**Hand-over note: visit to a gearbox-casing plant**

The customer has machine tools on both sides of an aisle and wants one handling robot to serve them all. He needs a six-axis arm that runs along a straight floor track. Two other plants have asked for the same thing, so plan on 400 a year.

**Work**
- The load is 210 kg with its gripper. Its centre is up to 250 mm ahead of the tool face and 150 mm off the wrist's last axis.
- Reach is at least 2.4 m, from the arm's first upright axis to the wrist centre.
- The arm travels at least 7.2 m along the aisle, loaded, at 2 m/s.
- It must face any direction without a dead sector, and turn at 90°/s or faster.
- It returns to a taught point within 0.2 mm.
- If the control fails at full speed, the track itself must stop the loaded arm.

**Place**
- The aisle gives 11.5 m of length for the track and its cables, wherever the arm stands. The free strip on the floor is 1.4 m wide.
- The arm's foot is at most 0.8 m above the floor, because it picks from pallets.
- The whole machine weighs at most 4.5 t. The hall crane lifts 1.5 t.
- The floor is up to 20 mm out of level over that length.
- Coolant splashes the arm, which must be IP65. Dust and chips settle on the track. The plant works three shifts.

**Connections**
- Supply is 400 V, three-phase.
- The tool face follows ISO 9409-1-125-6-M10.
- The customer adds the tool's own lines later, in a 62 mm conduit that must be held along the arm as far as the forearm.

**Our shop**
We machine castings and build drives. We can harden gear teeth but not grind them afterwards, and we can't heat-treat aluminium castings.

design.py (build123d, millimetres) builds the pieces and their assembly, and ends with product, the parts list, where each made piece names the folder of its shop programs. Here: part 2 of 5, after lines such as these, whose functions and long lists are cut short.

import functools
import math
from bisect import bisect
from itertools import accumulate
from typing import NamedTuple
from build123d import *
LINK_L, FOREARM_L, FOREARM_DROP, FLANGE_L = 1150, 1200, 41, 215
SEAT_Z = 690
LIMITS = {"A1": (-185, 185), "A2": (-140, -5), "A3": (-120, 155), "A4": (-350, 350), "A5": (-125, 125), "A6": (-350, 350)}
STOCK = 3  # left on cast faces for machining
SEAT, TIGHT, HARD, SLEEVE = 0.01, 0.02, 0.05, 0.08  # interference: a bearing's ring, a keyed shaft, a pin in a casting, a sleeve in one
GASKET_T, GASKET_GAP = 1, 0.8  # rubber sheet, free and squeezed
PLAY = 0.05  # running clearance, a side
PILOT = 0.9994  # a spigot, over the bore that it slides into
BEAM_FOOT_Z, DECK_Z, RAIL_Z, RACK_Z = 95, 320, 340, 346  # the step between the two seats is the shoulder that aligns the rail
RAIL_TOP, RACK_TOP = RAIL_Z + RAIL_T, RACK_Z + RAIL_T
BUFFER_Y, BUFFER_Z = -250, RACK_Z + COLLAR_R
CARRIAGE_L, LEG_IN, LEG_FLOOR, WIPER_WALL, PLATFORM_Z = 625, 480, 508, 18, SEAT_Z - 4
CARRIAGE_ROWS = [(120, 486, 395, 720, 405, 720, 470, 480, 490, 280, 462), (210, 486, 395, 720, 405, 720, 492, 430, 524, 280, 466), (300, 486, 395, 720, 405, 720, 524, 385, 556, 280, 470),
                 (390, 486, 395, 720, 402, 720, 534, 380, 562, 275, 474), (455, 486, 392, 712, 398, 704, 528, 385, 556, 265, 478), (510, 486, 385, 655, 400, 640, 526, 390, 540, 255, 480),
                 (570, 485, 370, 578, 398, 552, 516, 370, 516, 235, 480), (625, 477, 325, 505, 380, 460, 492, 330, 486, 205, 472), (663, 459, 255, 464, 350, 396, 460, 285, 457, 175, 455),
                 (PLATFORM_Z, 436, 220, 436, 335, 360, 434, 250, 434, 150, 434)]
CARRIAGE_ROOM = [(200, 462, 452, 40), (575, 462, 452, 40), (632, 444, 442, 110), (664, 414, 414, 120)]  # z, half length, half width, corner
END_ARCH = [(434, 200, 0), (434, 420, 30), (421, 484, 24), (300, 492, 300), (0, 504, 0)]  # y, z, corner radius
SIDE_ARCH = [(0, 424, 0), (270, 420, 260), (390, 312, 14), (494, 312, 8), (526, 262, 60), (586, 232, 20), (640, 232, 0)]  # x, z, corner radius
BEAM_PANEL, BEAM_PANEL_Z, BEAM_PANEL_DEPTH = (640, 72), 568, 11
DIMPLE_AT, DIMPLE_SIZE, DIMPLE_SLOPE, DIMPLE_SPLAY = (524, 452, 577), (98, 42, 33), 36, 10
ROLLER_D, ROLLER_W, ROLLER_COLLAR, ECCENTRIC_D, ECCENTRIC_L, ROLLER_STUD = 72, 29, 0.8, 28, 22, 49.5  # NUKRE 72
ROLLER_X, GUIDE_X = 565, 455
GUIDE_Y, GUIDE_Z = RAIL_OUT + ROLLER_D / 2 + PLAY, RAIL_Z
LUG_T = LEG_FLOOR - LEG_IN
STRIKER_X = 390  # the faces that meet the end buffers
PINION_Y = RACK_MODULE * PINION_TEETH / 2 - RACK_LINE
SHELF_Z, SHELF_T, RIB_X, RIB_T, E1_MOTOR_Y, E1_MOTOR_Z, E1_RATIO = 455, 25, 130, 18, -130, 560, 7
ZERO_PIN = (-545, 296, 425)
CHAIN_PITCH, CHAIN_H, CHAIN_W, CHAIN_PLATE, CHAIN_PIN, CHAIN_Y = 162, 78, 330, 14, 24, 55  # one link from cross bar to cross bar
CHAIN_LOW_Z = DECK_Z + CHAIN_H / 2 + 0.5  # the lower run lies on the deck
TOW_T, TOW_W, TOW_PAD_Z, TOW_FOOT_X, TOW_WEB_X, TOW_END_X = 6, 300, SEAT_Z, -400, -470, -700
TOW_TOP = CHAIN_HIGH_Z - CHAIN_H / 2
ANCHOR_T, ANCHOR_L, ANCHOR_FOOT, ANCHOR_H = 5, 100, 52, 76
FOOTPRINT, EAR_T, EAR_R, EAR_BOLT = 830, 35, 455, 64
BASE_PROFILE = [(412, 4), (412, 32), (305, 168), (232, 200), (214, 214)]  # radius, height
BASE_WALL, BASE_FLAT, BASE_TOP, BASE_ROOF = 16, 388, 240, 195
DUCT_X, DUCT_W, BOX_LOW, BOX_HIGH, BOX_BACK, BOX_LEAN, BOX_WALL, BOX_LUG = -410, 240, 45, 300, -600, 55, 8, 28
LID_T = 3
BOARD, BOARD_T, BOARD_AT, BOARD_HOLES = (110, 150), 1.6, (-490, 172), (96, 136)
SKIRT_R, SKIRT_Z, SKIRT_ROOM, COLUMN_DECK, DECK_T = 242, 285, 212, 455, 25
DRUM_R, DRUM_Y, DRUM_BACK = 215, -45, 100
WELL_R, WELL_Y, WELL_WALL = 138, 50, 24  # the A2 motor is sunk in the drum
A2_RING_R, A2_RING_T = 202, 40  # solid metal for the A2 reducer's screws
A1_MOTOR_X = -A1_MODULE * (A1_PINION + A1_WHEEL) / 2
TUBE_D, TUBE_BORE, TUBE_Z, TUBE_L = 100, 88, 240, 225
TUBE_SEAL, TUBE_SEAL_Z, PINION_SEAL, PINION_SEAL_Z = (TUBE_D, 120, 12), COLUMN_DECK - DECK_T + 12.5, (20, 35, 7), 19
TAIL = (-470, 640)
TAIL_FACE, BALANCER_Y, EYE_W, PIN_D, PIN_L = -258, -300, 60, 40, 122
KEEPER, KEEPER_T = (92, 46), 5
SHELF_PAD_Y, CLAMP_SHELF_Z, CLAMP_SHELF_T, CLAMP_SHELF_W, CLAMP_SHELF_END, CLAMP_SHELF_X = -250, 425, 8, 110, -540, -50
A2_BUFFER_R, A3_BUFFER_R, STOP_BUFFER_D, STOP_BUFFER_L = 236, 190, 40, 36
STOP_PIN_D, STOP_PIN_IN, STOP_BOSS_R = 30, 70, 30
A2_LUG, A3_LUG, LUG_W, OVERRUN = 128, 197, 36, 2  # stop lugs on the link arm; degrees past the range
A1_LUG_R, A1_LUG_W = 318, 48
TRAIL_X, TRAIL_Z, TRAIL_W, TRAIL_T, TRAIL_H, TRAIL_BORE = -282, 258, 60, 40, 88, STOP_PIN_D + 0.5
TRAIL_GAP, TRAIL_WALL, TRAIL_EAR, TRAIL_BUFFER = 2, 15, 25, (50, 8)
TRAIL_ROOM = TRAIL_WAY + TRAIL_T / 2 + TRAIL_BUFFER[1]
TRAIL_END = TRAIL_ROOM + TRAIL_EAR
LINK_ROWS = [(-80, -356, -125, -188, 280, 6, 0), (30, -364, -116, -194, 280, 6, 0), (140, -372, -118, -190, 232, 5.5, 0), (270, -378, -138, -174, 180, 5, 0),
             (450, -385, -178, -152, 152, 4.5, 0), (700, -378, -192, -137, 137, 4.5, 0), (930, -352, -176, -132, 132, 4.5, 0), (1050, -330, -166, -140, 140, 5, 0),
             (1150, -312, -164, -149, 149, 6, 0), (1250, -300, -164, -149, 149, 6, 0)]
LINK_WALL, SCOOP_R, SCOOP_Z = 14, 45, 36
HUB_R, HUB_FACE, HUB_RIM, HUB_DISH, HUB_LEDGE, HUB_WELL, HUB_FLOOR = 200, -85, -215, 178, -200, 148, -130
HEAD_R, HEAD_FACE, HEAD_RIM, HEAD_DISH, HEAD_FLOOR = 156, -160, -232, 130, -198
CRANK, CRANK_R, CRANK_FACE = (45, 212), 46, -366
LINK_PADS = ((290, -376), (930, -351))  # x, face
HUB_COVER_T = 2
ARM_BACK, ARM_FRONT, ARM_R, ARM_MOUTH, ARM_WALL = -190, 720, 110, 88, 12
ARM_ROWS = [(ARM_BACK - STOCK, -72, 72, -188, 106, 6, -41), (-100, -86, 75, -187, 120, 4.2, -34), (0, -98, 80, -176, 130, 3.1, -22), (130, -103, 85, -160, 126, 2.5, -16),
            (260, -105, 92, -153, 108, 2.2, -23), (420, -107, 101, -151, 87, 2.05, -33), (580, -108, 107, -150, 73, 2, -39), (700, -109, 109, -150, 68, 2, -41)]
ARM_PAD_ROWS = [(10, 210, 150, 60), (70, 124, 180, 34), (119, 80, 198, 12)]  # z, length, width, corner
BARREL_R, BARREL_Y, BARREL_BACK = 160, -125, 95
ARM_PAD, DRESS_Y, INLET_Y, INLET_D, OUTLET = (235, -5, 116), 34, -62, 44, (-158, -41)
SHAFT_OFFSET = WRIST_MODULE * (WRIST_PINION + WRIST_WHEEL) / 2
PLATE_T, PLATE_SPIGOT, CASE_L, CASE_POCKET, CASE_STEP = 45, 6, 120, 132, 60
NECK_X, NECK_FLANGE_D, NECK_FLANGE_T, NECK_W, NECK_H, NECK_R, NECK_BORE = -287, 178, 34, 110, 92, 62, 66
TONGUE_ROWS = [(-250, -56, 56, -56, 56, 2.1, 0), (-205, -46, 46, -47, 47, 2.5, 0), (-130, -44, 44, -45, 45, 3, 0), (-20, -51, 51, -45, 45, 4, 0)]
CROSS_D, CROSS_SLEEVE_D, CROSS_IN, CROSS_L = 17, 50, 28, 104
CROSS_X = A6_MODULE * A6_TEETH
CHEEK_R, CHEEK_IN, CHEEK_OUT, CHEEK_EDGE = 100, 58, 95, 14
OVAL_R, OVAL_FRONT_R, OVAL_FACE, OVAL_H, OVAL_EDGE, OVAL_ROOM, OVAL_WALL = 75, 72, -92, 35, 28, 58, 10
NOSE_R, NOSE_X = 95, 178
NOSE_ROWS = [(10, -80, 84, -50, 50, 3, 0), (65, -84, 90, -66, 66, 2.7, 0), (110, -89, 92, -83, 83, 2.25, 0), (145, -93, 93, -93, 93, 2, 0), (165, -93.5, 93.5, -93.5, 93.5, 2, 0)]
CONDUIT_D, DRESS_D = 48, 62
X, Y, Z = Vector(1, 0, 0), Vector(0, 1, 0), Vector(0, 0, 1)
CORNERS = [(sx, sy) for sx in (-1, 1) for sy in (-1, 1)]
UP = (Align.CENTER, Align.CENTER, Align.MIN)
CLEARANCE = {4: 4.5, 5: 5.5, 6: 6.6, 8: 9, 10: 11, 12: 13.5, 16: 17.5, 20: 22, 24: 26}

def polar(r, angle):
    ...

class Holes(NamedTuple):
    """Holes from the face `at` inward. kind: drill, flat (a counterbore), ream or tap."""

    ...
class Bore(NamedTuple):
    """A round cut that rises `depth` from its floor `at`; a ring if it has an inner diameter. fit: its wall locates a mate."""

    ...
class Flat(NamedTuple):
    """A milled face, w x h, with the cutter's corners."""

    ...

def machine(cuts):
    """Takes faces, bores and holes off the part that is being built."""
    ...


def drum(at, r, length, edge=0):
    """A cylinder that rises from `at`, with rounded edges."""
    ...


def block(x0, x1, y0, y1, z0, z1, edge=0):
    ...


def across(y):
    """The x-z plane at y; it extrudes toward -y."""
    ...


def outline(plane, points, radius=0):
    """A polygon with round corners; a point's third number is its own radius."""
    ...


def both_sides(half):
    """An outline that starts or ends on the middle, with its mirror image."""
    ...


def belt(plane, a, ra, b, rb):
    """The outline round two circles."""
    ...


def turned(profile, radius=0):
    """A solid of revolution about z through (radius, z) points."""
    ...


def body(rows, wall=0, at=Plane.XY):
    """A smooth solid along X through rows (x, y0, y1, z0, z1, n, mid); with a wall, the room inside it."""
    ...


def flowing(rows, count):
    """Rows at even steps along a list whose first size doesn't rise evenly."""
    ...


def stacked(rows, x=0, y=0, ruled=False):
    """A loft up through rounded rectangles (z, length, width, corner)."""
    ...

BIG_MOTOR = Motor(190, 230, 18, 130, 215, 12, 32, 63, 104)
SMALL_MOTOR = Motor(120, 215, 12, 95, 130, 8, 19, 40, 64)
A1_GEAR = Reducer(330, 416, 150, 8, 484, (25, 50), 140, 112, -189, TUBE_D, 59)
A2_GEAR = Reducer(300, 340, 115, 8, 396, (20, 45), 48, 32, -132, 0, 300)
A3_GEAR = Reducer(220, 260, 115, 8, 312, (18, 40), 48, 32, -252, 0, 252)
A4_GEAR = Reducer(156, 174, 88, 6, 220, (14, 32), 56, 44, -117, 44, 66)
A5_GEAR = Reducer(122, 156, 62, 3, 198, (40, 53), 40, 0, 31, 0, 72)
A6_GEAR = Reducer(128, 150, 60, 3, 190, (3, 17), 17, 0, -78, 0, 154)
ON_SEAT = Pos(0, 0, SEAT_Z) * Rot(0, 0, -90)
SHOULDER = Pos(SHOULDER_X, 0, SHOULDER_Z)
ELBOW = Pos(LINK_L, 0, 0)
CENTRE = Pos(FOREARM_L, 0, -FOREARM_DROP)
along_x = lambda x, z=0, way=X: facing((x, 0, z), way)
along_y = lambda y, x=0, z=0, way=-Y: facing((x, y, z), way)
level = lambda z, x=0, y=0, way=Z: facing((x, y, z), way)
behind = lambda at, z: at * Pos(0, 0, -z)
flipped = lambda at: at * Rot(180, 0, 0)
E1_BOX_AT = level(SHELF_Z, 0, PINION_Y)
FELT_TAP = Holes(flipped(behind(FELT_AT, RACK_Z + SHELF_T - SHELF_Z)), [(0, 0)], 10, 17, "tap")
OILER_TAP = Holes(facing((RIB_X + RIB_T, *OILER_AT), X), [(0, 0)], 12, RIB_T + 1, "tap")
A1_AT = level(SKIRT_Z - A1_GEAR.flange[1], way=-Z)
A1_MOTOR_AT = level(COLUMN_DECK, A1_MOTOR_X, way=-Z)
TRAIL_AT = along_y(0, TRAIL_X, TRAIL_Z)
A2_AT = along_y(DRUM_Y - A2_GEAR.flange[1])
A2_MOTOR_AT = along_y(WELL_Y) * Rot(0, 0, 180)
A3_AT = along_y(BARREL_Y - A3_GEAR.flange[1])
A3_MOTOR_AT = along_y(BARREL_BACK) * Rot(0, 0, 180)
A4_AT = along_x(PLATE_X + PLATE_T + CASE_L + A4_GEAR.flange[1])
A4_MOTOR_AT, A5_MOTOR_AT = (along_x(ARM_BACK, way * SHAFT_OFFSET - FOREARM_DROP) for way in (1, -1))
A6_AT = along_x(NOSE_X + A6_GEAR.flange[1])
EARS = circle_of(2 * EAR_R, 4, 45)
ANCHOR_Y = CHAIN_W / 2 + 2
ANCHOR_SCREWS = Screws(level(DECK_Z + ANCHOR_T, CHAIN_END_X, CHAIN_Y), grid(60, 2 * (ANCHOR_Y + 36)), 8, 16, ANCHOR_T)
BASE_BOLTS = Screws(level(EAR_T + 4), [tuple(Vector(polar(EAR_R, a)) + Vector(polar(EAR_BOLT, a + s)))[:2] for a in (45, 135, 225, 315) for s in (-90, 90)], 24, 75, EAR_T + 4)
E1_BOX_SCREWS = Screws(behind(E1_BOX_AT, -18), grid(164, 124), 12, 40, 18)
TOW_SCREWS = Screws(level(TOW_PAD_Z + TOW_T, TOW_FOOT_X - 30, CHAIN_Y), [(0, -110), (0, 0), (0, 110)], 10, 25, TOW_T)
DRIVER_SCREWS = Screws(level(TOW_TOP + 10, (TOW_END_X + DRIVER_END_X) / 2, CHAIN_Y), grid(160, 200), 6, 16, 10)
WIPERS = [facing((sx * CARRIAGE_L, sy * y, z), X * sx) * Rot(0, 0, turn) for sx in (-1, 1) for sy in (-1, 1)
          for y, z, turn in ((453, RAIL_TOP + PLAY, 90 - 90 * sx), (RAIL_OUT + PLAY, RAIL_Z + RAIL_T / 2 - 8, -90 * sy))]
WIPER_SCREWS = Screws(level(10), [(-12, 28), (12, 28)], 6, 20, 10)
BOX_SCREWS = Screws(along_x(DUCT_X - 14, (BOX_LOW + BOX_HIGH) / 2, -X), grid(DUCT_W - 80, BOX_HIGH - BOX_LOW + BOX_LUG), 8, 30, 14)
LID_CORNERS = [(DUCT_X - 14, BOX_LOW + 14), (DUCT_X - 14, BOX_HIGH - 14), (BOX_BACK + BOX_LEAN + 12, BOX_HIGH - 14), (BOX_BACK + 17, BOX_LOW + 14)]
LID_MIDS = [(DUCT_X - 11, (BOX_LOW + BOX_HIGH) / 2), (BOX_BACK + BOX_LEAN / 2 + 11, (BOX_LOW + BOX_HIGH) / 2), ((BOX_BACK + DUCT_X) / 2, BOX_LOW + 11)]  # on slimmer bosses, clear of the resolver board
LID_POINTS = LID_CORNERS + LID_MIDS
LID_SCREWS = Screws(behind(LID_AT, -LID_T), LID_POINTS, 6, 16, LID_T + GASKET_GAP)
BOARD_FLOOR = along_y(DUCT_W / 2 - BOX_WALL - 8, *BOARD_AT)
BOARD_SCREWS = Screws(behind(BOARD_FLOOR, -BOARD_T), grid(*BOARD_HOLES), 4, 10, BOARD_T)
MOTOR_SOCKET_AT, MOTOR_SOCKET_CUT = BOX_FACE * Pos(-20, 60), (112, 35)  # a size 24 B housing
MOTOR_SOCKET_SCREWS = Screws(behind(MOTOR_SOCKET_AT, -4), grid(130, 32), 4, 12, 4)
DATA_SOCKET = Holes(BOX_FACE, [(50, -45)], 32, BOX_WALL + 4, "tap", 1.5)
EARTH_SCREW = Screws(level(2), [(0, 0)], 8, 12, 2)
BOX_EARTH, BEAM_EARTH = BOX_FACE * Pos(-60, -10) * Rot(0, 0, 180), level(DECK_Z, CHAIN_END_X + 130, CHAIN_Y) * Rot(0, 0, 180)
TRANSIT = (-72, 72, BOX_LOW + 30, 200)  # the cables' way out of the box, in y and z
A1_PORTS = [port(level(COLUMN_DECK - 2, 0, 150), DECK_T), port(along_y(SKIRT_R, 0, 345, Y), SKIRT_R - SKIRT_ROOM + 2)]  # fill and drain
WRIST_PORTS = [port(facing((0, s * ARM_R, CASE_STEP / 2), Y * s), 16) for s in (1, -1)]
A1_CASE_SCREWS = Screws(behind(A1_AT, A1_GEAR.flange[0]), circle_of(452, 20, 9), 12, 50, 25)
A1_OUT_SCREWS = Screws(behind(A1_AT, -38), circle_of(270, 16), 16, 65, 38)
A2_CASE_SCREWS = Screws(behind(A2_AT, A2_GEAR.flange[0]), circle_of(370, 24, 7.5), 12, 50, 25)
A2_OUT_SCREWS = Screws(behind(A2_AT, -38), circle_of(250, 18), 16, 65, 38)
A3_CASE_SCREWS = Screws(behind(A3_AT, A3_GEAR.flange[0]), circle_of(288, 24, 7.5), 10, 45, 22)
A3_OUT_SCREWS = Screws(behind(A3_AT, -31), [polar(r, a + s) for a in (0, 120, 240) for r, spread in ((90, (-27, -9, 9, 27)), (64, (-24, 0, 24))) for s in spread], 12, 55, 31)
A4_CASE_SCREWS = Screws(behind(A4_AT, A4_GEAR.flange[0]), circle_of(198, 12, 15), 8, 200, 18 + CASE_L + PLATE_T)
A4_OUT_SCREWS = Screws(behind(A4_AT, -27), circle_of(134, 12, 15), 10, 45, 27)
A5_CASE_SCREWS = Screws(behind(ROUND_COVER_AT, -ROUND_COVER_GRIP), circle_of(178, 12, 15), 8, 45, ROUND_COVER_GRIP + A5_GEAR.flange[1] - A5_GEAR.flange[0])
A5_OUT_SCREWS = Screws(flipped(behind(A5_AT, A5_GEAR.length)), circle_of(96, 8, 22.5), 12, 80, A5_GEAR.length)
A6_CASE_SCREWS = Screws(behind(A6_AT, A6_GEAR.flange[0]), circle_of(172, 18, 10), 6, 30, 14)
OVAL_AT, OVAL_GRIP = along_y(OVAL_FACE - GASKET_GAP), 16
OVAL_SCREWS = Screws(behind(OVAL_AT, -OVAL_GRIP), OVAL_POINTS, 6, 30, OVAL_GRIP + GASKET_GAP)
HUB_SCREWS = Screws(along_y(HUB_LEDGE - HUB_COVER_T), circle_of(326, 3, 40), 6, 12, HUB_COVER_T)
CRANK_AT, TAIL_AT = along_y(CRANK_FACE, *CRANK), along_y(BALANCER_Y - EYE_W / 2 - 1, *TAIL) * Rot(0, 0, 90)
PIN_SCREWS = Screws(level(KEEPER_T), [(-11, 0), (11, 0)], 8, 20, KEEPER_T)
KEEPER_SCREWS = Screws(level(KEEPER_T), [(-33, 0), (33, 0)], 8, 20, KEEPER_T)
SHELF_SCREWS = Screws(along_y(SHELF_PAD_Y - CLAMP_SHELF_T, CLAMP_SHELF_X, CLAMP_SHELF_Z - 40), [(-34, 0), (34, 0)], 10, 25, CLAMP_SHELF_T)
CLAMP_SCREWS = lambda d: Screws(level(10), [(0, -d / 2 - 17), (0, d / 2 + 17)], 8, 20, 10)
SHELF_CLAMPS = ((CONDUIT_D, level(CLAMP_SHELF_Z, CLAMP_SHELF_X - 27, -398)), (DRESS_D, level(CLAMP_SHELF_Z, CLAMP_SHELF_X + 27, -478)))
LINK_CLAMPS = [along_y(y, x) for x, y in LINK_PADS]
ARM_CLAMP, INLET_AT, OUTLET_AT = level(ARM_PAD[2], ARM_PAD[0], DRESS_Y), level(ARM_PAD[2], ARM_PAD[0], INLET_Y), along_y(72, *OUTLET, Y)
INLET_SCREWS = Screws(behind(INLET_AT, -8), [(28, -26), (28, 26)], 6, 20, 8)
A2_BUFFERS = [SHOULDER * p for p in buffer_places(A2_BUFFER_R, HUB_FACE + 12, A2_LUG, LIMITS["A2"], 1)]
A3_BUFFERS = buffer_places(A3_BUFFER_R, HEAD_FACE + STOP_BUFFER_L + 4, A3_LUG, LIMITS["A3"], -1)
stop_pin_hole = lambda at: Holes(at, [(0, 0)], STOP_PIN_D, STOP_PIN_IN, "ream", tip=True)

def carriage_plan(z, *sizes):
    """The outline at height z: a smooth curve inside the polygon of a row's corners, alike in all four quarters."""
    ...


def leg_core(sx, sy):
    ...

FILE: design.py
def dimple(sx, sy):
    """The drop-shaped hollow in the back of a leg."""
    (x, y, z), (length, width, depth) = DIMPLE_AT, DIMPLE_SIZE
    at = Pos(sx * x, sy * y, z) * Rot(0, 0, 90 - sx * 90 + sx * sy * DIMPLE_SPLAY) * Rot(0, DIMPLE_SLOPE, 0)
    rings = [(30, 1.05), (0, 1), (-0.45 * depth, 0.88), (-0.8 * depth, 0.66), (-depth, 0.36)]
    return Solid.make_loft([belt(Plane.XY.offset(h), (-0.6 * length * f, 0), 0.7 * width * f, (0.55 * length * f, 0), width * f).wire() for h, f in rings]).moved(at)


@functools.cache
def carriage_casting():
    inner, shelf = CARRIAGE_L - WIPER_WALL, SHELF_Z - SHELF_T
    with BuildPart() as carriage:
        add(Solid.make_loft([carriage_plan(*row) for row in flowing(CARRIAGE_ROWS, 19)]))
        add(block(-CARRIAGE_L, CARRIAGE_L, -600, 600, 0, 800), mode=Mode.INTERSECT)
        # the arches under the cross beams and between the claws
        extrude(outline(Plane.YZ, both_sides(END_ARCH)), 700, both=True, mode=Mode.SUBTRACT)
        extrude(outline(Plane.XZ, both_sides([(SIDE_ARCH[-1][0], 100), *SIDE_ARCH[::-1]])), 600, both=True, mode=Mode.SUBTRACT)
        add([dimple(*corner) for corner in CORNERS], mode=Mode.SUBTRACT)
        for sx in (-1, 1):
            with Locations(along_x(sx * CARRIAGE_ROWS[0][1], BEAM_PANEL_Z, X * sx)):
                add(stacked([(h, BEAM_PANEL[0] + 2 * h, BEAM_PANEL[1] + 2 * h, 30 + h) for h in (-BEAM_PANEL_DEPTH, 4)]), mode=Mode.SUBTRACT)
        # pads for the robot's ears and the tow bracket, and the boss of the zeroing pin
        add([drum(level(SEAT_Z - 20, *p), 96, 20 + STOCK) & block(-420, 420, -420, 420, 0, 900) & drum(level(0), EAR_R + 50, 900) for p in EARS])
        add(stacked([(z, TOW_FOOT_X - TOW_WEB_X - 4 + 2 * grow, TOW_W + 2 * grow, 10) for z, grow in ((640, 4), (TOW_PAD_Z + STOCK, 0))], (TOW_FOOT_X + TOW_WEB_X) / 2 + 4, CHAIN_Y))
        x, y, z = ZERO_PIN
        extrude(belt(Plane.XY.offset(510), (x + 85, y), 15, (x, y), 12), 100)
        add(drum(level(z, x, y), 20, 200, 9))
        add(stacked([(z, 2 * x, 2 * y, r) for z, x, y, r in CARRIAGE_ROOM], ruled=True), mode=Mode.SUBTRACT)
        add([leg_core(*corner) for corner in CORNERS], mode=Mode.SUBTRACT)
        # room for the rails and the rollers; the pockets for their nuts, and the windows of the guide rollers
        add(block(-700, 700, -LEG_IN, LEG_IN, 0, RAIL_TOP + 8), mode=Mode.SUBTRACT)
        add([block(sx * GUIDE_X, sx * inner, sy * 400, sy * LEG_IN, 300, END_ARCH[2][1] - 6) for sx, sy in CORNERS], mode=Mode.SUBTRACT)
        for sx, sy in CORNERS:
            extrude(outline(across(sy * LEG_FLOOR), [(sx * ROLLER_X + u, z) for u, z in ((-30, 272), (30, 272), (30, 488), (-30, 488))], 28), 80, dir=Y * sy, mode=Mode.SUBTRACT)
            extrude(outline(across(sy * 400), [(sx * GUIDE_X + u, GUIDE_Z + v, r) for u, v, r in ((-41, 0, 3), (41, 0, 3), (41, 135, 36), (-41, 135, 36))]), 200, dir=Y * sy, mode=Mode.SUBTRACT)
        # two cross ribs with the gearbox shelf between them, and the strikers for the end buffers
        rib = [(-340, shelf), (-120, shelf), (150, 560), (462, 560), (462, 600), (420, 668), (-420, 668), (-462, 600), (-462, 520), (-340, 505)]
        for sx in (-1, 1):
            extrude(outline(Plane.YZ.offset(sx * RIB_X), rib), RIB_T, dir=X * sx)
            striker = [(RIB_X + 2, 668), (RIB_X + 2, 560), (STRIKER_X - 50, BUFFER_Z - 20, 10), (STRIKER_X, BUFFER_Z - 20, 3), (STRIKER_X, 668)]
            extrude(outline(across(BUFFER_Y), [(sx * x, *rest) for x, *rest in striker]), 10, both=True)
        add(block(-RIB_X, RIB_X, -340, PINION_Y + 95, shelf, SHELF_Z - 2))
        with BuildSketch(Plane.XY.offset(SHELF_Z - 2)):
            with Locations((0, PINION_Y)):
                RectangleRounded(188, 156, 12)
        extrude(amount=STOCK + 2)
        add([drum(level(630, *p), 26, 40) for p in (BASE_BOLTS.points + EARS)])
        add([block(-RIB_X, RIB_X, -346, 250, SHELF_Z + 20, 800), drum(level(400, 0, PINION_Y), 55 - STOCK, 100)], mode=Mode.SUBTRACT)
    return carriage.part


ROLLERS = [along_y(sy * LEG_IN, sx * ROLLER_X, z, Y * sy) for sx, sy in CORNERS for z in (RAIL_TOP + ROLLER_D / 2 + PLAY / 5, RAIL_Z - ROLLER_D / 2 - PLAY)]
ROLLERS += [level(GUIDE_Z, sx * GUIDE_X, sy * GUIDE_Y, -Z) for sx, sy in CORNERS]
ZERO_PIN_AT = level(ZERO_PIN[2], *ZERO_PIN[:2], -Z)
DOWELS = Holes(level(0), EARS[::2], 20, 26, "ream")
CARRIAGE_CUTS = [
    *(Bore(level(SEAT_Z, *p), 200, STOCK + 2) for p in EARS),
    Flat(level(TOW_PAD_Z, (TOW_FOOT_X + TOW_WEB_X) / 2, CHAIN_Y), TOW_FOOT_X - TOW_WEB_X + 22, TOW_W + 24, 10),
    Flat(E1_BOX_AT, 196, 164, STOCK + 2),
    Bore(behind(E1_BOX_AT, SHELF_T + 1), 110, SHELF_T + 1, 100, True),
    BASE_BOLTS.seen(ON_SEAT).tapped(), DOWELS.seen(ON_SEAT), E1_BOX_SCREWS.tapped(SHELF_T + 1), TOW_SCREWS.tapped(),
    *(Holes(behind(at, -LUG_T), [(0, 0)], ECCENTRIC_D, LUG_T + 2, "ream") for at in ROLLERS),
    *(WIPER_SCREWS.seen(at).tapped() for at in WIPERS),
    Holes(ZERO_PIN_AT, [(0, 0)], 8, 26, "ream"), FELT_TAP, OILER_TAP,
]


def make_carriage():
    with BuildPart() as carriage:
        add(carriage_casting())
        machine(CARRIAGE_CUTS)
    return carriage.part


def bent(plane, points, t, width):
    """A strip t thick, bent round the corners of its middle line with an inner radius of 1.5 t."""
    with BuildPart() as strip:
        with BuildSketch(plane):
            with BuildLine():
                FilletPolyline(*points, radius=2 * t)
            trace(line_width=t)
        extrude(amount=width / 2, both=True)
    return strip.part


TOW_LINE = [(TOW_FOOT_X, TOW_PAD_Z + TOW_T / 2), (TOW_WEB_X, TOW_PAD_Z + TOW_T / 2), (TOW_WEB_X, TOW_TOP - TOW_T / 2), (TOW_END_X, TOW_TOP - TOW_T / 2)]
TOW_CUTS = [TOW_SCREWS.clear(), DRIVER_SCREWS.tapped(TOW_T + 1)]


def make_tow_bracket():
    with BuildPart() as bracket:
        add(bent(across(CHAIN_Y), TOW_LINE, TOW_T, TOW_W))
        machine(TOW_CUTS)
    return bracket.part


ANCHOR_LINE = [(ANCHOR_FOOT, ANCHOR_T / 2), (ANCHOR_T / 2, ANCHOR_T / 2), (ANCHOR_T / 2, ANCHOR_H)]
ANCHOR_CUTS = [Holes(level(ANCHOR_T), [(x, y - ANCHOR_Y) for x, y in ANCHOR_SCREWS.points if y > 0], CLEARANCE[8], ANCHOR_T + 1),
               Holes(along_y(0, 0, CHAIN_LOW_Z - DECK_Z), [(0, 0)], CHAIN_PIN + 1, ANCHOR_T + 1)]


def make_chain_anchor():
    with BuildPart() as anchor:
        add(bent(Plane.YZ, ANCHOR_LINE, ANCHOR_T, ANCHOR_L))
        machine(ANCHOR_CUTS)
    return anchor.part


# ================================================================ base frame
def base_shell(wall):
    """The flared cone with its two flat sides, or with a wall the room inside it."""
    top = BASE_ROOF if wall else BASE_TOP + STOCK
    skin = [(r - 1.4 * wall, z - 0.6 * wall) for r, z in BASE_PROFILE[: 4 if wall else 5]]
    flat = BASE_FLAT - 1.3 * wall
    with BuildPart() as shell:
        add(turned([(0, skin[0][1]), *skin, (skin[-1][0], top), (0, top)]))
        extrude(outline(Plane.YZ, [(-flat, -20), (flat, -20), (flat, 32), (flat - 150, 260), (150 - flat, 260), (-flat, 32)]), 500, both=True, mode=Mode.INTERSECT)
    return shell.part


@functools.cache
def base_casting():
    with BuildPart() as base:
        add(base_shell(0))
        with BuildSketch(Plane.XY.offset(-STOCK)):
            with PolarLocations(EAR_R - 22, 4, 45):
                RectangleRounded(144, 232, 36)
            Rectangle(FOOTPRINT, FOOTPRINT, mode=Mode.INTERSECT)
        extrude(amount=EAR_T + STOCK + 2)
        extrude(outline(Plane.XZ, [(DUCT_X - STOCK, 10), (-262, 10), (-262, 225), (-335, 268), (-375, BOX_HIGH + BOX_LUG), (DUCT_X - STOCK, BOX_HIGH + BOX_LUG)], 2), DUCT_W / 2 + 2, both=True)
        add(base_shell(BASE_WALL), mode=Mode.SUBTRACT)
        duct = [(DUCT_X - 20, BOX_LOW + 10), (-280, BOX_LOW + 10), (-280, 212), (-350, 250), (-380, BOX_HIGH - 12), (DUCT_X - 20, BOX_HIGH - 12)]
        extrude(outline(Plane.XZ, duct, 10), DUCT_W / 2 - 26, both=True, mode=Mode.SUBTRACT)
        add(drum(level(100), 55, 200), mode=Mode.SUBTRACT)
        back, floor = TRAIL_X - TRAIL_W / 2 - 2 * TRAIL_GAP, TRAIL_Z - TRAIL_W / 2 - TRAIL_GAP  # the trough whose floor keeps the trailing stop upright
        add(block(back - TRAIL_WALL, TRAIL_X + TRAIL_W / 2, -TRAIL_END, TRAIL_END, floor - TRAIL_WALL, SKIRT_Z, 3))
        add(block(back, -SKIRT_R, -TRAIL_ROOM, TRAIL_ROOM, floor, 400, 3), mode=Mode.SUBTRACT)
        with BuildSketch(Plane.YZ.offset(60)):  # fork slots
            with Locations((-205, 108), (0, 108), (205, 108)):
                RectangleRounded(150, 82, 28)
        extrude(amount=450, mode=Mode.SUBTRACT)
    return base.part


BASE_CUTS = [
    *(Bore(level(0, *polar(EAR_R - 22, a), -Z), 280, STOCK + 2) for a in (45, 135, 225, 315)),
    Bore(level(BASE_TOP), 440, STOCK + 2, A1_GEAR.out_d - 20), Bore(flipped(A1_AT), A1_GEAR.out_d, 10, 100, True),
    Flat(along_x(DUCT_X, 170, -X), DUCT_W + 30, 350, STOCK + 2),
    BASE_BOLTS.clear(-4, EAR_T + 1), BASE_BOLTS.seen(Pos(0, 0, -4)).sunk(3, 48), Holes(level(0, way=-Z), [(x, -y) for x, y in DOWELS.points], 20, EAR_T + 3, "ream"),
    A1_OUT_SCREWS.clear(), A1_OUT_SCREWS.sunk(3), BOX_SCREWS.tapped(), Holes(behind(TRAIL_AT, -TRAIL_END), [(0, 0)], STOP_PIN_D, 2 * TRAIL_END + 1, "ream"),
]


def make_base_frame():
    with BuildPart() as base:
        add(base_casting())
        machine(BASE_CUTS)
    return base.part


TRAIL_HOLE = Holes(level(TRAIL_T / 2), [(0, 0)], TRAIL_BORE, TRAIL_T + 1)
STOP_BAR_PROFILE = [(0, -TRAIL_END), *((STOP_PIN_D / 2 - TIGHT - cut, z) for cut, z in ((1, -TRAIL_END), (0, 1 - TRAIL_END), (0, TRAIL_END - 1), (1, TRAIL_END))), (0, TRAIL_END)]


def make_trailing_stop():
    with BuildPart() as stop:
        with Locations((0, (TRAIL_H - TRAIL_W) / 2)):
            Box(TRAIL_W, TRAIL_H, TRAIL_T)
        machine([TRAIL_HOLE])
    return stop.part


def make_stop_bar():
    with BuildPart() as bar:
        add(turned(STOP_BAR_PROFILE))
    return bar.part


def box_outline(plane, inset=0, front=0, radius=8):
    x = DUCT_X - inset + front
    return outline(plane, [(x, BOX_LOW + inset), (x, BOX_HIGH - inset), (BOX_BACK + BOX_LEAN + 0.8 * inset, BOX_HIGH - inset), (BOX_BACK + 1.2 * inset, BOX_LOW + inset)], radius)


@functools.cache
def box_casting():
    with BuildPart() as box:
        extrude(box_outline(across(DUCT_W / 2), 0, -1, 2), DUCT_W + STOCK)
        with BuildSketch(Plane.YZ.offset(DUCT_X - 14)):
            with Locations((0, (BOX_LOW + BOX_HIGH) / 2)):
                RectangleRounded(DUCT_W - 40, BOX_HIGH - BOX_LOW + 2 * BOX_LUG, 14)
        extrude(amount=14 + STOCK)
        extrude(box_outline(across(DUCT_W / 2 - BOX_WALL), BOX_WALL, BOX_WALL - 14), DUCT_W + STOCK, mode=Mode.SUBTRACT)
        add([drum(along_y(-DUCT_W / 2 + 20, *p), r, 20 + STOCK) for points, r in ((LID_CORNERS, 12), (LID_MIDS, 9)) for p in points])
        add([drum(behind(BOARD_FLOOR * Pos(*p), 9), 6, 9) for p in BOARD_SCREWS.points])
        add(drum(behind(BOX_EARTH, 20), 10, 16))
        w, h = (v / 2 for v in MOTOR_SOCKET_CUT)
        add([block(DUCT_X - 30, DUCT_X + 10, *TRANSIT, 8), block(-w, w, -h, h, -20, 10, 3).moved(MOTOR_SOCKET_AT)], mode=Mode.SUBTRACT)
    return box.part


BOX_MID = ((BOX_BACK + DUCT_X) / 2, (BOX_LOW + BOX_HIGH) / 2)
BOX_CUTS = [Flat(along_x(DUCT_X, BOX_MID[1]), DUCT_W - 36, BOX_HIGH - BOX_LOW + 3 * BOX_LUG, STOCK + 2), Flat(along_y(-DUCT_W / 2, *BOX_MID), DUCT_X - BOX_BACK + 30, BOX_HIGH - BOX_LOW + 24, STOCK + 2),
            Holes(flipped(behind(BOX_SCREWS.at, 14)), BOX_SCREWS.points, CLEARANCE[8], 15), LID_SCREWS.tapped(), BOARD_SCREWS.tapped(),
            DATA_SOCKET, MOTOR_SOCKET_SCREWS.tapped(), EARTH_SCREW.seen(BOX_EARTH).tapped()]


def make_connector_box():
    with BuildPart() as box:
        add(box_casting())
        machine(BOX_CUTS)
    return box.part


def make_box_lid():
    with BuildPart() as lid:
        extrude(box_outline(Plane.XY), LID_T)
        machine([Holes(level(LID_T), LID_POINTS, CLEARANCE[6], LID_T + 1)])
    return lid.part


def lid_gasket_outline():
    with BuildSketch() as frame:
        add(box_outline(Plane.XY))
        add(box_outline(Plane.XY, 26), mode=Mode.SUBTRACT)
    return frame.sketch


def make_gasket(sketch, screws):
    with BuildPart() as gasket:
        extrude(sketch, GASKET_T, dir=Z)
        machine([Holes(level(GASKET_T), screws.points, CLEARANCE[screws.d], 2 * GASKET_T)])
    return gasket.part


def make_resolver_board():
    with BuildPart() as board:
        Box(*BOARD, BOARD_T, align=UP)
        with Locations(*BOARD_SCREWS.points):
            Cylinder(2.15, BOARD_T, align=UP, mode=Mode.SUBTRACT)
    return board.part


# ================================================================ rotating column
UPRIGHT = Plane((0, 0, 0), (0, 0, 1), (-1, 0, 0))  # rows run up: their z is -x
NECK_ROWS = [(345, -120, 150, -228, -90, 2.4, -160), (420, -135, 160, -335, -75, 2.6, -200), (500, -52, 118, -448, -72, 3.2, -260), (600, -36, 92, -500, -85, 4.5, -290),
             (720, -34, 90, -480, -112, 4.5, -300), (820, -32, 88, -440, -205, 4.5, -320)]
TAIL_ROWS = ([(-480, -250, -190, 605, 687, 4, 645), (-300, -236, -168, 618, 700, 4, 658), (-80, -182, -118, 606, 700, 4, 652), (140, -30, 40, 590, 720, 4, 655)],
             [(-478, -248, -192, 581, 650, 4, 615), (-330, -232, -170, 480, 560, 4, 520), (-200, -186, -120, 385, 480, 4, 432), (-130, -170, -104, 345, 440, 4, 392)])


def stop_boss(at, axis, root, root_r, back):
    """The boss of a stop pin, and its web toward the joint's axis; the web begins `back` behind the boss's face."""
    x, y, z = at.position
    foot = Vector(axis.X, axis.Z) + Vector(x - axis.X, z - axis.Z).normalized() * root
    with BuildPart() as boss:
        add(drum(behind(at, STOP_PIN_IN + 14), STOP_BOSS_R, STOP_PIN_IN + 14 + STOCK, 2))
        extrude(belt(across(y + STOP_PIN_IN + 10), tuple(foot)[:2], root_r, (x, z), STOP_BOSS_R - 2), STOP_PIN_IN + 10 - back)
    return boss.part


@functools.cache
def column_casting():
    roof = COLUMN_DECK - DECK_T
    with BuildPart() as column:
        add(turned([(0, SKIRT_Z - STOCK), (SKIRT_R, SKIRT_Z - STOCK), (SKIRT_R, 405), (SKIRT_R - 12, 436), (SKIRT_R - 40, COLUMN_DECK - 2), (0, COLUMN_DECK - 2)]))
        add(body(NECK_ROWS, at=UPRIGHT))
        add(drum(SHOULDER * along_y(DRUM_BACK - 4), DRUM_R, DRUM_BACK - DRUM_Y - 4 + STOCK, 2))
        for rows in TAIL_ROWS:
            add(body(rows))
        add(drum(along_y(-180, *TAIL), 47, -180 - TAIL_FACE + STOCK, 2))
        add([block(A1_MOTOR_X - 100, A1_MOTOR_X + 100, -100, 100, 415, COLUMN_DECK - 1, 2), drum(level(440), 62, COLUMN_DECK - 440)])
        with BuildSketch(Plane.XY.offset(COLUMN_DECK - 1)):
            with Locations((A1_MOTOR_X, 0)):
                RectangleRounded(180, 180, 12)
        extrude(amount=STOCK + 1)
        add(block(CLAMP_SHELF_X - 58, CLAMP_SHELF_X + 58, SHELF_PAD_Y - STOCK, -200, CLAMP_SHELF_Z - 61, CLAMP_SHELF_Z - 18, 2))
        add(block(SKIRT_R - 10, A1_LUG_R, -A1_LUG_W / 2, A1_LUG_W / 2, SKIRT_Z + 4, SKIRT_Z + 52, 14))  # the lug that meets the trailing stop
        pilot = A1_GEAR.body_d / 2 - STOCK
        add(turned([(0, 200), (pilot, 200), (pilot, SKIRT_Z + 20), (SKIRT_ROOM, SKIRT_Z + 26), (SKIRT_ROOM, roof - 18), (SKIRT_ROOM - 14, roof), (0, roof)]), mode=Mode.SUBTRACT)
        add([drum(level(400), TUBE_D / 2 + 2, 100), drum(level(COLUMN_DECK + STOCK), 66, 420), drum(level(400, A1_MOTOR_X), BIG_MOTOR.pilot / 2 - STOCK, 100)], mode=Mode.SUBTRACT)
        cheek, ring = drum(SHOULDER * along_y(DRUM_Y + 14), A2_BUFFER_R + 30, 200), drum(SHOULDER * along_y(DRUM_Y + A2_RING_T), A2_RING_R, A2_RING_T)
        well = drum(SHOULDER * along_y(WELL_Y, way=Y), WELL_R + WELL_WALL, DRUM_BACK)
        add(body([(COLUMN_DECK + 15, -62, 122, -395, -85, 3, -245), *NECK_ROWS[2:5]], 17, UPRIGHT) - [cheek, ring, well], mode=Mode.SUBTRACT)
        walls = [drum(level(0), SKIRT_ROOM + 20, 900), cheek, ring]
        add([body(NECK_ROWS[:3], 27, UPRIGHT) - walls, drum(along_y(-170, *TAIL), PIN_D / 2 - 4, 100)], mode=Mode.SUBTRACT)
        add([stop_boss(at, SHOULDER.position, DRUM_R - 32, 48, 28) for at in A2_BUFFERS])
        seat, room, y = A2_GEAR.body_d / 2 - STOCK, A2_GEAR.body_d / 2 + 18, -DRUM_Y
        floor, pilot = -WELL_Y - STOCK, BIG_MOTOR.pilot / 2 - STOCK
        with Locations(SHOULDER * along_y(0)):
            add(drum(level(10 - DRUM_BACK), WELL_R + WELL_WALL, DRUM_BACK - WELL_Y + 16))
            add(turned([(0, y + 10), (seat, y + 10), (seat, y - 20), (seat + 5, y - 26), (seat + 5, y - 44), (room, y - 56), (room, 34 - DRUM_BACK), (room - 12, 22 - DRUM_BACK), (WELL_R + 20, 22 - DRUM_BACK),
                        (WELL_R + 16, 22 - WELL_Y, 10), (pilot, 22 - WELL_Y), (pilot, floor), (WELL_R, floor), (WELL_R + 3, -DRUM_BACK - 10), (0, -DRUM_BACK - 10)]), mode=Mode.SUBTRACT)
        add([drum(SHOULDER * along_y(DRUM_Y - STOCK), HUB_R + 8, 100), drum(SHOULDER * along_y(HUB_FACE + 4), A2_BUFFER_R + 14, 100)], mode=Mode.SUBTRACT)
        with Locations(*[Rot(0, 0, a) for a in range(18, 360, 18)]):
            add(block(SKIRT_R - 16, SKIRT_R + 6, -14, 14, SKIRT_Z - 10, SKIRT_Z + 38), mode=Mode.SUBTRACT)
    return column.part


motor_seat = lambda at, motor, wall: Bore(flipped(behind(at, -wall - 1)), motor.pilot, wall + 1, motor.pilot - 12, True)
COLUMN_CUTS = [
    Bore(level(SKIRT_Z, way=-Z), 2 * SKIRT_R + 10, STOCK + 2, A1_GEAR.body_d - 20), Bore(level(SKIRT_Z + 26, way=-Z), A1_GEAR.body_d, 26, A1_GEAR.body_d - 20, True),
    Flat(level(COLUMN_DECK, A1_MOTOR_X), 184, 184, STOCK + 1), motor_seat(A1_MOTOR_AT, BIG_MOTOR, DECK_T), Bore(level(TUBE_SEAL_Z, way=-Z), TUBE_SEAL[1], TUBE_SEAL[2] + 0.5, 96, True),
    Bore(SHOULDER * along_y(DRUM_Y), 2 * HUB_R + 12, STOCK + 2, A2_GEAR.body_d - 20), Bore(SHOULDER * along_y(DRUM_Y + 26), A2_GEAR.body_d, 26, A2_GEAR.body_d - 20, True),
    Bore(SHOULDER * flipped(A2_MOTOR_AT), 2 * WELL_R - 6, STOCK + 2, BIG_MOTOR.pilot - 20), motor_seat(SHOULDER * A2_MOTOR_AT, BIG_MOTOR, 22),
    Bore(along_y(TAIL_FACE, *TAIL), 100, STOCK + 2), Holes(along_y(TAIL_FACE, *TAIL), [(0, 0)], PIN_D, -178 - TAIL_FACE, "ream"),
    Flat(behind(SHELF_SCREWS.at, CLAMP_SHELF_T), 136, 60, STOCK + 2), *(Bore(at, 2 * STOP_BOSS_R + 4, STOCK + 2) for at in A2_BUFFERS),
    A1_CASE_SCREWS.tapped(), BIG_MOTOR.screws(A1_MOTOR_AT, 35).tapped(), A2_CASE_SCREWS.seen(SHOULDER).tapped(), BIG_MOTOR.screws(SHOULDER * A2_MOTOR_AT, 35).tapped(23),
    SHELF_SCREWS.tapped(), *map(stop_pin_hole, A2_BUFFERS), *A1_PORTS,
]


def make_rotating_column():
    with BuildPart() as column:
        add(column_casting())
        machine(COLUMN_CUTS)
    return column.part


SHELF_LINE = [(SHELF_PAD_Y - CLAMP_SHELF_T / 2, CLAMP_SHELF_Z - 60), (SHELF_PAD_Y - CLAMP_SHELF_T / 2, CLAMP_SHELF_Z - CLAMP_SHELF_T / 2), (CLAMP_SHELF_END, CLAMP_SHELF_Z - CLAMP_SHELF_T / 2)]
SHELF_CUTS = [SHELF_SCREWS.clear(), *(CLAMP_SCREWS(d).seen(at).tapped(CLAMP_SHELF_T + 1) for d, at in SHELF_CLAMPS)]


def make_clamp_shelf():
    with BuildPart() as shelf:
        add(bent(Plane.YZ.offset(CLAMP_SHELF_X), SHELF_LINE, CLAMP_SHELF_T, CLAMP_SHELF_W))
        machine(SHELF_CUTS)
    return shelf.part


# ================================================================ link arm
@functools.cache
def link_casting():
    with BuildPart() as link:
        add(body(LINK_ROWS))
        # the foot ends in the hub and in the ear for the counterbalance; the head ends in two horns
        with BuildSketch(across(0)):
            Polygon((-200, -300), (15, -300), (15, 400), (-200, 400), align=None)
            Circle(HUB_R - 6, mode=Mode.SUBTRACT)
            add(belt(Plane.XY, CRANK, CRANK_R, (190, 150), 100), mode=Mode.SUBTRACT)
        extrude(amount=500, mode=Mode.SUBTRACT)
        extrude(outline(across(0), [(-200, 150), (-60, 150), (110, 180), (110, 400), (-200, 400)]), 190, mode=Mode.SUBTRACT)
        slope = extrude(outline(Plane.XY, [(-200, HUB_RIM + 3), (10, HUB_RIM + 3), (135, -400), (-200, -400)]), 400, both=True, mode=Mode.PRIVATE)
        dish = drum(along_y(HUB_LEDGE), HUB_DISH, 250)
        keep = extrude(belt(across(HUB_LEDGE + 10), CRANK, CRANK_R, (190, 175), 78), 300, mode=Mode.PRIVATE)
        extrude(outline(Plane.XY, [(LINK_L - 105, -345), (LINK_L + 75, HEAD_RIM + 3), (LINK_L + 75, -100), (1400, -100), (1400, -345)]), 300, both=True, mode=Mode.SUBTRACT)
        add([drum(along_y(HUB_FACE + STOCK), HUB_R, HUB_FACE + STOCK - HUB_RIM, 2.5), drum(ELBOW * along_y(HEAD_FACE + STOCK), HEAD_R, HEAD_FACE + STOCK - HEAD_RIM, 2.5)])
        add([(slope - drum(along_y(0), HUB_R + 1, -HUB_RIM)) - keep, dish - keep], mode=Mode.SUBTRACT)
        add([drum(along_y(HUB_FLOOR), HUB_WELL, 100), drum(ELBOW * along_y(HEAD_FLOOR), HEAD_DISH, 200)], mode=Mode.SUBTRACT)
        room = [(x, y0 + 7, *rest) for x, y0, *rest in [(162, -372, -134, -180, 214, 4.5, 0), (260, -378, -142, -170, 174, 4.5, 0), *LINK_ROWS[4:7], (1060, -330, -186, -125, 125, 4, 0)]]
        add(body(room, LINK_WALL), mode=Mode.SUBTRACT)
        extrude(belt(across(-206), (105, 194), 20, (180, 160), 32), 44, mode=Mode.SUBTRACT)
        extrude(outline(across(BALANCER_Y + EYE_W / 2 + 1), [(-120, 100), (60, 100), (190, 260), (-120, 300)]), EYE_W + 2, mode=Mode.SUBTRACT)
        start, way = Vector(280, -387 - SCOOP_R, 0), Vector(640, 31, 0)
        add([Solid.make_cylinder(SCOOP_R, way.length, Plane(start + Z * z + Y * 3, z_dir=way)) for z in (-SCOOP_Z, SCOOP_Z)], mode=Mode.SUBTRACT)
        add(drum(along_y(BALANCER_Y - EYE_W / 2 - 1, *CRANK), CRANK_R - 1, BALANCER_Y - EYE_W / 2 - 1 - CRANK_FACE + STOCK))
        add([drum(along_y(-180, *CRANK), PIN_D / 2 - 4, 200), drum(along_y(-176, *CRANK), PIN_D / 2 + 3, 18)], mode=Mode.SUBTRACT)
        for x, y in LINK_PADS:
            with BuildSketch(across(y + 16)):
                with Locations((x, 0)):
                    SlotOverall(136, 48, rotation=90)
            extrude(amount=16 + STOCK + 2)
        with Locations(Rot(0, A2_LUG, 0)):
            add(block(HUB_R - 15, A2_BUFFER_R + 8, HUB_FACE - 1, HUB_FACE - 50, -LUG_W / 2, LUG_W / 2, 6))
        with Locations(ELBOW * Rot(0, A3_LUG, 0)):
            add(block(A3_BUFFER_R - 18, A3_BUFFER_R + 18, HEAD_FACE + 30, HEAD_FACE - 22, -LUG_W / 2, LUG_W / 2, 6))
    return link.part


STOP_PIN_PROFILE = [(0, -STOP_PIN_IN), *((STOP_PIN_D / 2 - TIGHT - cut, z) for cut, z in ((1, -STOP_PIN_IN), (0, 1 - STOP_PIN_IN), (0, STOP_BUFFER_L - 4), (1, STOP_BUFFER_L - 3))), (0, STOP_BUFFER_L - 3)]

LINK_CUTS = [
    Bore(along_y(HUB_FACE, way=Y), 2 * HUB_R + 6, STOCK + 2, A2_GEAR.out_d - 20), Bore(flipped(A2_AT), A2_GEAR.out_d, 10, 0, True),
    Bore(ELBOW * along_y(HEAD_FACE, way=Y), 2 * HEAD_R + 4, STOCK + 1, A3_GEAR.out_d - 20), Bore(ELBOW * flipped(A3_AT), A3_GEAR.out_d, 10, 0, True),
    Bore(CRANK_AT, 2 * CRANK_R + 8, 14), Holes(CRANK_AT, [(0, 0)], PIN_D, -CRANK_FACE - 186, "ream"), *(Flat(at, 56, 150, 14) for at in LINK_CLAMPS),
    A2_OUT_SCREWS.clear(), A2_OUT_SCREWS.sunk(2), A3_OUT_SCREWS.seen(ELBOW).clear(), A3_OUT_SCREWS.seen(ELBOW).sunk(2),
    HUB_SCREWS.tapped(), KEEPER_SCREWS.seen(CRANK_AT).tapped(), *(CLAMP_SCREWS(DRESS_D).seen(at).tapped() for at in LINK_CLAMPS),
]


def make_stop_pin():
    with BuildPart() as pin:
        add(turned(STOP_PIN_PROFILE))
    return pin.part


def make_link_arm():
    with BuildPart() as link:
        add(link_casting())
        machine(LINK_CUTS)
    return link.part


def hub_cover_outline():
    with BuildSketch() as disc:
        Circle(HUB_DISH - 4)
        add(belt(Plane.XY, CRANK, CRANK_R + 4, (190, 175), 82), mode=Mode.SUBTRACT)
    return disc.sketch


def make_hub_cover():
    with BuildPart() as cover:
        extrude(hub_cover_outline(), HUB_COVER_T)
        machine([Holes(level(HUB_COVER_T), HUB_SCREWS.points, CLEARANCE[6], HUB_COVER_T + 1)])
    return cover.part


def keeper_outline():
    with BuildSketch() as oval:
        SlotOverall(*KEEPER)
    return oval.sketch


def make_keeper_plate():
    with BuildPart() as keeper:
        extrude(keeper_outline(), KEEPER_T)
        machine([PIN_SCREWS.clear(), KEEPER_SCREWS.clear()])
    return keeper.part


TAIL_PIN, CRANK_PIN = PIN_D + HARD, PIN_D - 2 * TIGHT  # the one stays in the column; the other slides out
pin_profile = lambda d: [(0, -PIN_L), (PIN_D / 2 - 1.5, -PIN_L), (d / 2, 3 - PIN_L), (d / 2, -1), (PIN_D / 2 - 1, 0), (0, 0)]


def make_balancer_pin(d):
    with BuildPart() as pin:
        add(turned(pin_profile(d)))
        machine([PIN_SCREWS.tapped()])
    return pin.part


# ================================================================ arm housing
ON_A4 = lambda x, z=0: along_x(x, z - FOREARM_DROP)


@functools.cache
def arm_casting():
    with BuildPart() as arm:
        add(body(ARM_ROWS))
        add(drum(along_y(BARREL_BACK - 8), BARREL_R, BARREL_BACK - 8 - BARREL_Y + STOCK, 2.5))
        add([drum(along_y(BARREL_BACK + STOCK), 138, 20), drum(ON_A4(ARM_FRONT - 30), ARM_R, 30 + STOCK)])
        add(stacked(ARM_PAD_ROWS, *ARM_PAD[:2]))
        add(body([(ARM_BACK + 22, -74, 72, -188, 108, 6, -41), *ARM_ROWS[1:-1], (684, *ARM_ROWS[-1][1:])], ARM_WALL), mode=Mode.SUBTRACT)
        add([stop_boss(at, Vector(), BARREL_R - 22, 40, 2) for at in A3_BUFFERS])
        seat, y = A3_GEAR.body_d / 2 - STOCK, -BARREL_Y
        with Locations(along_y(0)):
            add(turned([(0, y + 10), (seat, y + 10), (seat, y - 20), (seat + 5, y - 26), (seat + 5, y - 50), (seat + 17, y - 62), (seat + 17, 34 - BARREL_BACK), (seat + 5, 22 - BARREL_BACK),
                        (BIG_MOTOR.pilot / 2 - STOCK, 22 - BARREL_BACK), (BIG_MOTOR.pilot / 2 - STOCK, -BARREL_BACK - 10), (0, -BARREL_BACK - 10)]), mode=Mode.SUBTRACT)
        add([drum(ON_A4(660), ARM_MOUTH - STOCK, 80), drum(behind(INLET_AT, 110), INLET_D / 2, 120), drum(behind(OUTLET_AT, 34), 16, 60)], mode=Mode.SUBTRACT)
        for z in (SHAFT_OFFSET, -SHAFT_OFFSET):
            add([drum(ON_A4(ARM_BACK - 10, z), SMALL_MOTOR.pilot / 2 - STOCK, 40), drum(ON_A4(660, z), 18, 80)], mode=Mode.SUBTRACT)
    return arm.part


ARM_CUTS = [
    Bore(along_y(BARREL_Y), 2 * BARREL_R + 4, STOCK + 1, A3_GEAR.body_d - 20), Bore(along_y(BARREL_Y + 26), A3_GEAR.body_d, 26, A3_GEAR.body_d - 20, True),
    *(Bore(at, 2 * STOP_BOSS_R + 4, STOCK + 6) for at in A3_BUFFERS),
    Bore(flipped(A3_MOTOR_AT), 286, STOCK + 2, BIG_MOTOR.pilot - 20), motor_seat(A3_MOTOR_AT, BIG_MOTOR, 22),
    Flat(along_x(ARM_BACK, -FOREARM_DROP, -X), 160, 330, STOCK + 2), *(motor_seat(at, SMALL_MOTOR, 22) for at in (A4_MOTOR_AT, A5_MOTOR_AT)),
    Bore(ON_A4(ARM_FRONT), 2 * ARM_R + 10, STOCK + 2, 2 * ARM_MOUTH - 20), Bore(ON_A4(ARM_FRONT - 40), 2 * ARM_MOUTH, 40, 2 * ARM_MOUTH - 20, True),
    Flat(level(ARM_PAD[2], *ARM_PAD[:2]), 84, 214, STOCK + 4), INLET_SCREWS.tapped(),
    A3_CASE_SCREWS.tapped(), BIG_MOTOR.screws(A3_MOTOR_AT, 40).tapped(23), *(SMALL_MOTOR.screws(at, 30).tapped(23) for at in (A4_MOTOR_AT, A5_MOTOR_AT)),
    A4_CASE_SCREWS.seen(CENTRE).tapped(), *map(stop_pin_hole, A3_BUFFERS), CLAMP_SCREWS(DRESS_D).seen(ARM_CLAMP).tapped(),
]


def make_arm_housing():
    with BuildPart() as arm:
        add(arm_casting())
        machine(ARM_CUTS)
    return arm.part


# ================================================================ in-line wrist
SHAFTS = [(0, SHAFT_OFFSET), (0, -SHAFT_OFFSET)]
seat = lambda d, over=TIGHT: (d + over) / 2
housing = lambda d: (d - SEAT) / 2
PLATE_PROFILE = [(SMALL_MOTOR.pilot / 2, -PLATE_SPIGOT), (ARM_MOUTH - 1, -PLATE_SPIGOT), (PILOT * ARM_MOUTH, 1 - PLATE_SPIGOT), (PILOT * ARM_MOUTH, 0), (ARM_R - 1, 0), (ARM_R, 1),
                 (ARM_R, PLATE_T - 1), (ARM_R - 1, PLATE_T), (PILOT * CASE_POCKET / 2, PLATE_T), (PILOT * CASE_POCKET / 2, PLATE_T + 4), (CASE_POCKET / 2 - 1, PLATE_T + 5),
                 (26.5, PLATE_T + 5), (housing(52), PLATE_T + 4.5), (housing(52), PLATE_T - 2), (23, PLATE_T - 2), (23, -1), (SMALL_MOTOR.pilot / 2, -1)]
PLATE_CUTS = [*(Bore(level(PLATE_T - 12, *p), 42 - SEAT, 18, 0, True) for p in SHAFTS), *(Bore(level(12, *p, -Z), 42 - SEAT, 19, 0, True) for p in SHAFTS), *(Bore(level(11, *p), PINION_SEAL[1], PLATE_T - 22, 0, True) for p in SHAFTS),
              Holes(level(PLATE_T), A4_CASE_SCREWS.points, CLEARANCE[8], PLATE_T + 1), SMALL_MOTOR.screws(level(-PLATE_SPIGOT), 30).tapped()]


def make_wrist_plate():
    with BuildPart() as plate:
        add(turned(PLATE_PROFILE))
        machine(PLATE_CUTS)
    return plate.part


CASE_PROFILE = [(CASE_POCKET / 2 + 1, 0), (ARM_R - 1, 0), (ARM_R, 1), (ARM_R, CASE_L - 1), (ARM_R - 1, CASE_L), (A4_GEAR.body_d / 2 + 1, CASE_L), (A4_GEAR.body_d / 2, CASE_L - 1),
                (A4_GEAR.body_d / 2, CASE_STEP), (CASE_POCKET / 2, CASE_STEP), (CASE_POCKET / 2, 1)]
CASE_CUTS = [*(Bore(level(CASE_STEP + 1, *p, -Z), 46, CASE_STEP + 2) for p in SHAFTS), Holes(level(CASE_L), A4_CASE_SCREWS.points, CLEARANCE[8], CASE_L + 1), *WRIST_PORTS]


def make_wrist_gear_case():
    with BuildPart() as case:
        add(turned(CASE_PROFILE))
        machine(CASE_CUTS)
    return case.part


@functools.cache
def neck_casting():
    with BuildPart() as neck:
        with Locations(along_x(NECK_X)):
            add(turned([(0, -STOCK), (NECK_FLANGE_D / 2, -STOCK), (NECK_FLANGE_D / 2, NECK_FLANGE_T, 16), (40, NECK_FLANGE_T + 30), (0, NECK_FLANGE_T + 30)]))
        add(body(TONGUE_ROWS))
        add(drum(along_y(NECK_W / 2 + STOCK), NECK_R, NECK_W + 2 * STOCK, 2))
        with Locations(along_x(NECK_X)):
            add(turned([(0, -10), (NECK_BORE / 2 - STOCK, -10), (NECK_BORE / 2 - STOCK, 40), (NECK_BORE / 2 + 1.5, 46), (NECK_BORE / 2 + 1.5, -NECK_X - 22), (0, -NECK_X - 22)]), mode=Mode.SUBTRACT)
        add(drum(along_y(70), 32 - STOCK, 140), mode=Mode.SUBTRACT)
        add([drum(at, 10, 36) for at in A4_OUT_SCREWS.places()], mode=Mode.SUBTRACT)  # cored, not counterbored
    return neck.part


NECK_CUTS = [
    Bore(along_x(NECK_X, 0, -X), NECK_FLANGE_D + 10, STOCK + 2, A4_GEAR.out_d - 20), Bore(flipped(A4_AT), A4_GEAR.out_d, 9, NECK_BORE - 12, True),
    Bore(behind(flipped(A4_AT), 5), 76, 5, NECK_BORE - 12), Bore(along_x(NECK_X + 46, 0, -X), NECK_BORE, 40, NECK_BORE - 12, True),
    *(Bore(along_y(s * NECK_W / 2, way=Y * s), 2 * NECK_R + 8, STOCK + 2, 50) for s in (-1, 1)), Bore(along_y(-NECK_W / 2 + 12), 72 - SEAT, 12, 50, True),
    Bore(along_y(0, way=Y), 64, NECK_W / 2, 50, True), Bore(along_y(0), 65, NECK_W / 2, 50, True),
    A4_OUT_SCREWS.clear(), A5_OUT_SCREWS.tapped(),
]


def make_wrist_neck():
    with BuildPart() as neck:
        add(neck_casting())
        machine(NECK_CUTS)
    return neck.part


@functools.cache
def swing_casting():
    back = 180 - LIMITS["A5"][1]
    apex = (NECK_H / 2 + 3) / math.sin(math.radians(back))
    with BuildPart() as swing:
        extrude(belt(across(-CHEEK_IN), (0, 0), OVAL_R, (CROSS_X, 0), OVAL_FRONT_R), STOCK - OVAL_FACE - CHEEK_IN)
        fillet(swing.edges().group_by(Axis.Y)[-1], CHEEK_EDGE)
        add(body(NOSE_ROWS))
        with Locations(along_y(0, way=Y)):
            add(turned([(0, CHEEK_IN), (CHEEK_R, CHEEK_IN, CHEEK_EDGE), (CHEEK_R, CHEEK_OUT + STOCK), (0, CHEEK_OUT + STOCK)]))
        add(drum(along_x(NOSE_X - 24), NOSE_R, 24 + STOCK))
        add(block(-200, 300, OVAL_FACE - STOCK, -200, -200, 200), mode=Mode.SUBTRACT)
        with BuildSketch(across(CHEEK_IN)):  # the neck's room, through the whole swing
            Circle(NECK_R + 4)
            Polygon((apex, 0), Vector(apex, 0) + Vector(polar(250, back)), (-150, 205), (-150, -205), Vector(apex, 0) + Vector(polar(250, -back)), align=None)
        extrude(amount=2 * CHEEK_IN, mode=Mode.SUBTRACT)
        add([drum(along_y(CHEEK_IN - 1, way=Y), A5_GEAR.body_d / 2 - STOCK, 80), drum(behind(A6_AT, A6_GEAR.length - 1), A6_GEAR.body_d / 2 - STOCK, 80)], mode=Mode.SUBTRACT)
        add([drum(along_x(CROSS_X - 22), 21, 70), drum(along_y(22, CROSS_X), CROSS_SLEEVE_D / 2 - STOCK, 130), drum(along_y(-40), CROSS_SLEEVE_D / 2 - STOCK, 70)], mode=Mode.SUBTRACT)
    return swing.part


SWING_CUTS = [
    Bore(along_y(CHEEK_OUT, way=Y), 2 * CHEEK_R + 6, STOCK + 2, A5_GEAR.body_d - 20), Bore(along_y(CHEEK_IN - 1, way=Y), A5_GEAR.body_d, CHEEK_OUT - CHEEK_IN + 1, A5_GEAR.body_d - 20, True),
    Flat(along_y(OVAL_FACE, 48), 290, 2 * OVAL_R + 10, STOCK + 2), Bore(along_y(1 - CHEEK_IN), CROSS_SLEEVE_D, 1 - OVAL_FACE - CHEEK_IN, 0, True),
    Bore(along_y(2 - CROSS_IN, CROSS_X), CROSS_SLEEVE_D, 2 - OVAL_FACE - CROSS_IN, 0, True),
    Bore(along_x(NOSE_X), 2 * NOSE_R + 10, STOCK + 2, A6_GEAR.body_d - 20), Bore(behind(A6_AT, A6_GEAR.length + 1), A6_GEAR.body_d, A6_GEAR.length + 1 - A6_GEAR.flange[1], 36, True),
    A5_CASE_SCREWS.tapped(), A6_CASE_SCREWS.tapped(), OVAL_SCREWS.tapped(),
]


def make_swing_housing():
    with BuildPart() as swing:
        add(swing_casting())
        machine(SWING_CUTS)
    return swing.part


def oval_room(z):
    return belt(Plane.XY.offset(z), (0, 0), OVAL_ROOM + 1, (CROSS_X, 0), OVAL_ROOM)


@functools.cache
def oval_cover_casting():
    with BuildPart() as cover:
        extrude(belt(Plane.XY.offset(-STOCK), (0, 0), OVAL_R, (CROSS_X, 0), OVAL_FRONT_R), OVAL_H + STOCK)
        fillet(cover.edges().group_by(Axis.Z)[-1], OVAL_EDGE)
        extrude(oval_room(-STOCK), OVAL_H + STOCK - OVAL_WALL, taper=2, mode=Mode.SUBTRACT)
    return cover.part


def oval_gasket_outline():
    with BuildSketch() as frame:
        add(belt(Plane.XY, (0, 0), OVAL_R, (CROSS_X, 0), OVAL_FRONT_R))
        add(oval_room(0), mode=Mode.SUBTRACT)
    return frame.sketch


OVAL_SCREWS_IN_COVER = OVAL_SCREWS.seen(OVAL_AT.inverse())
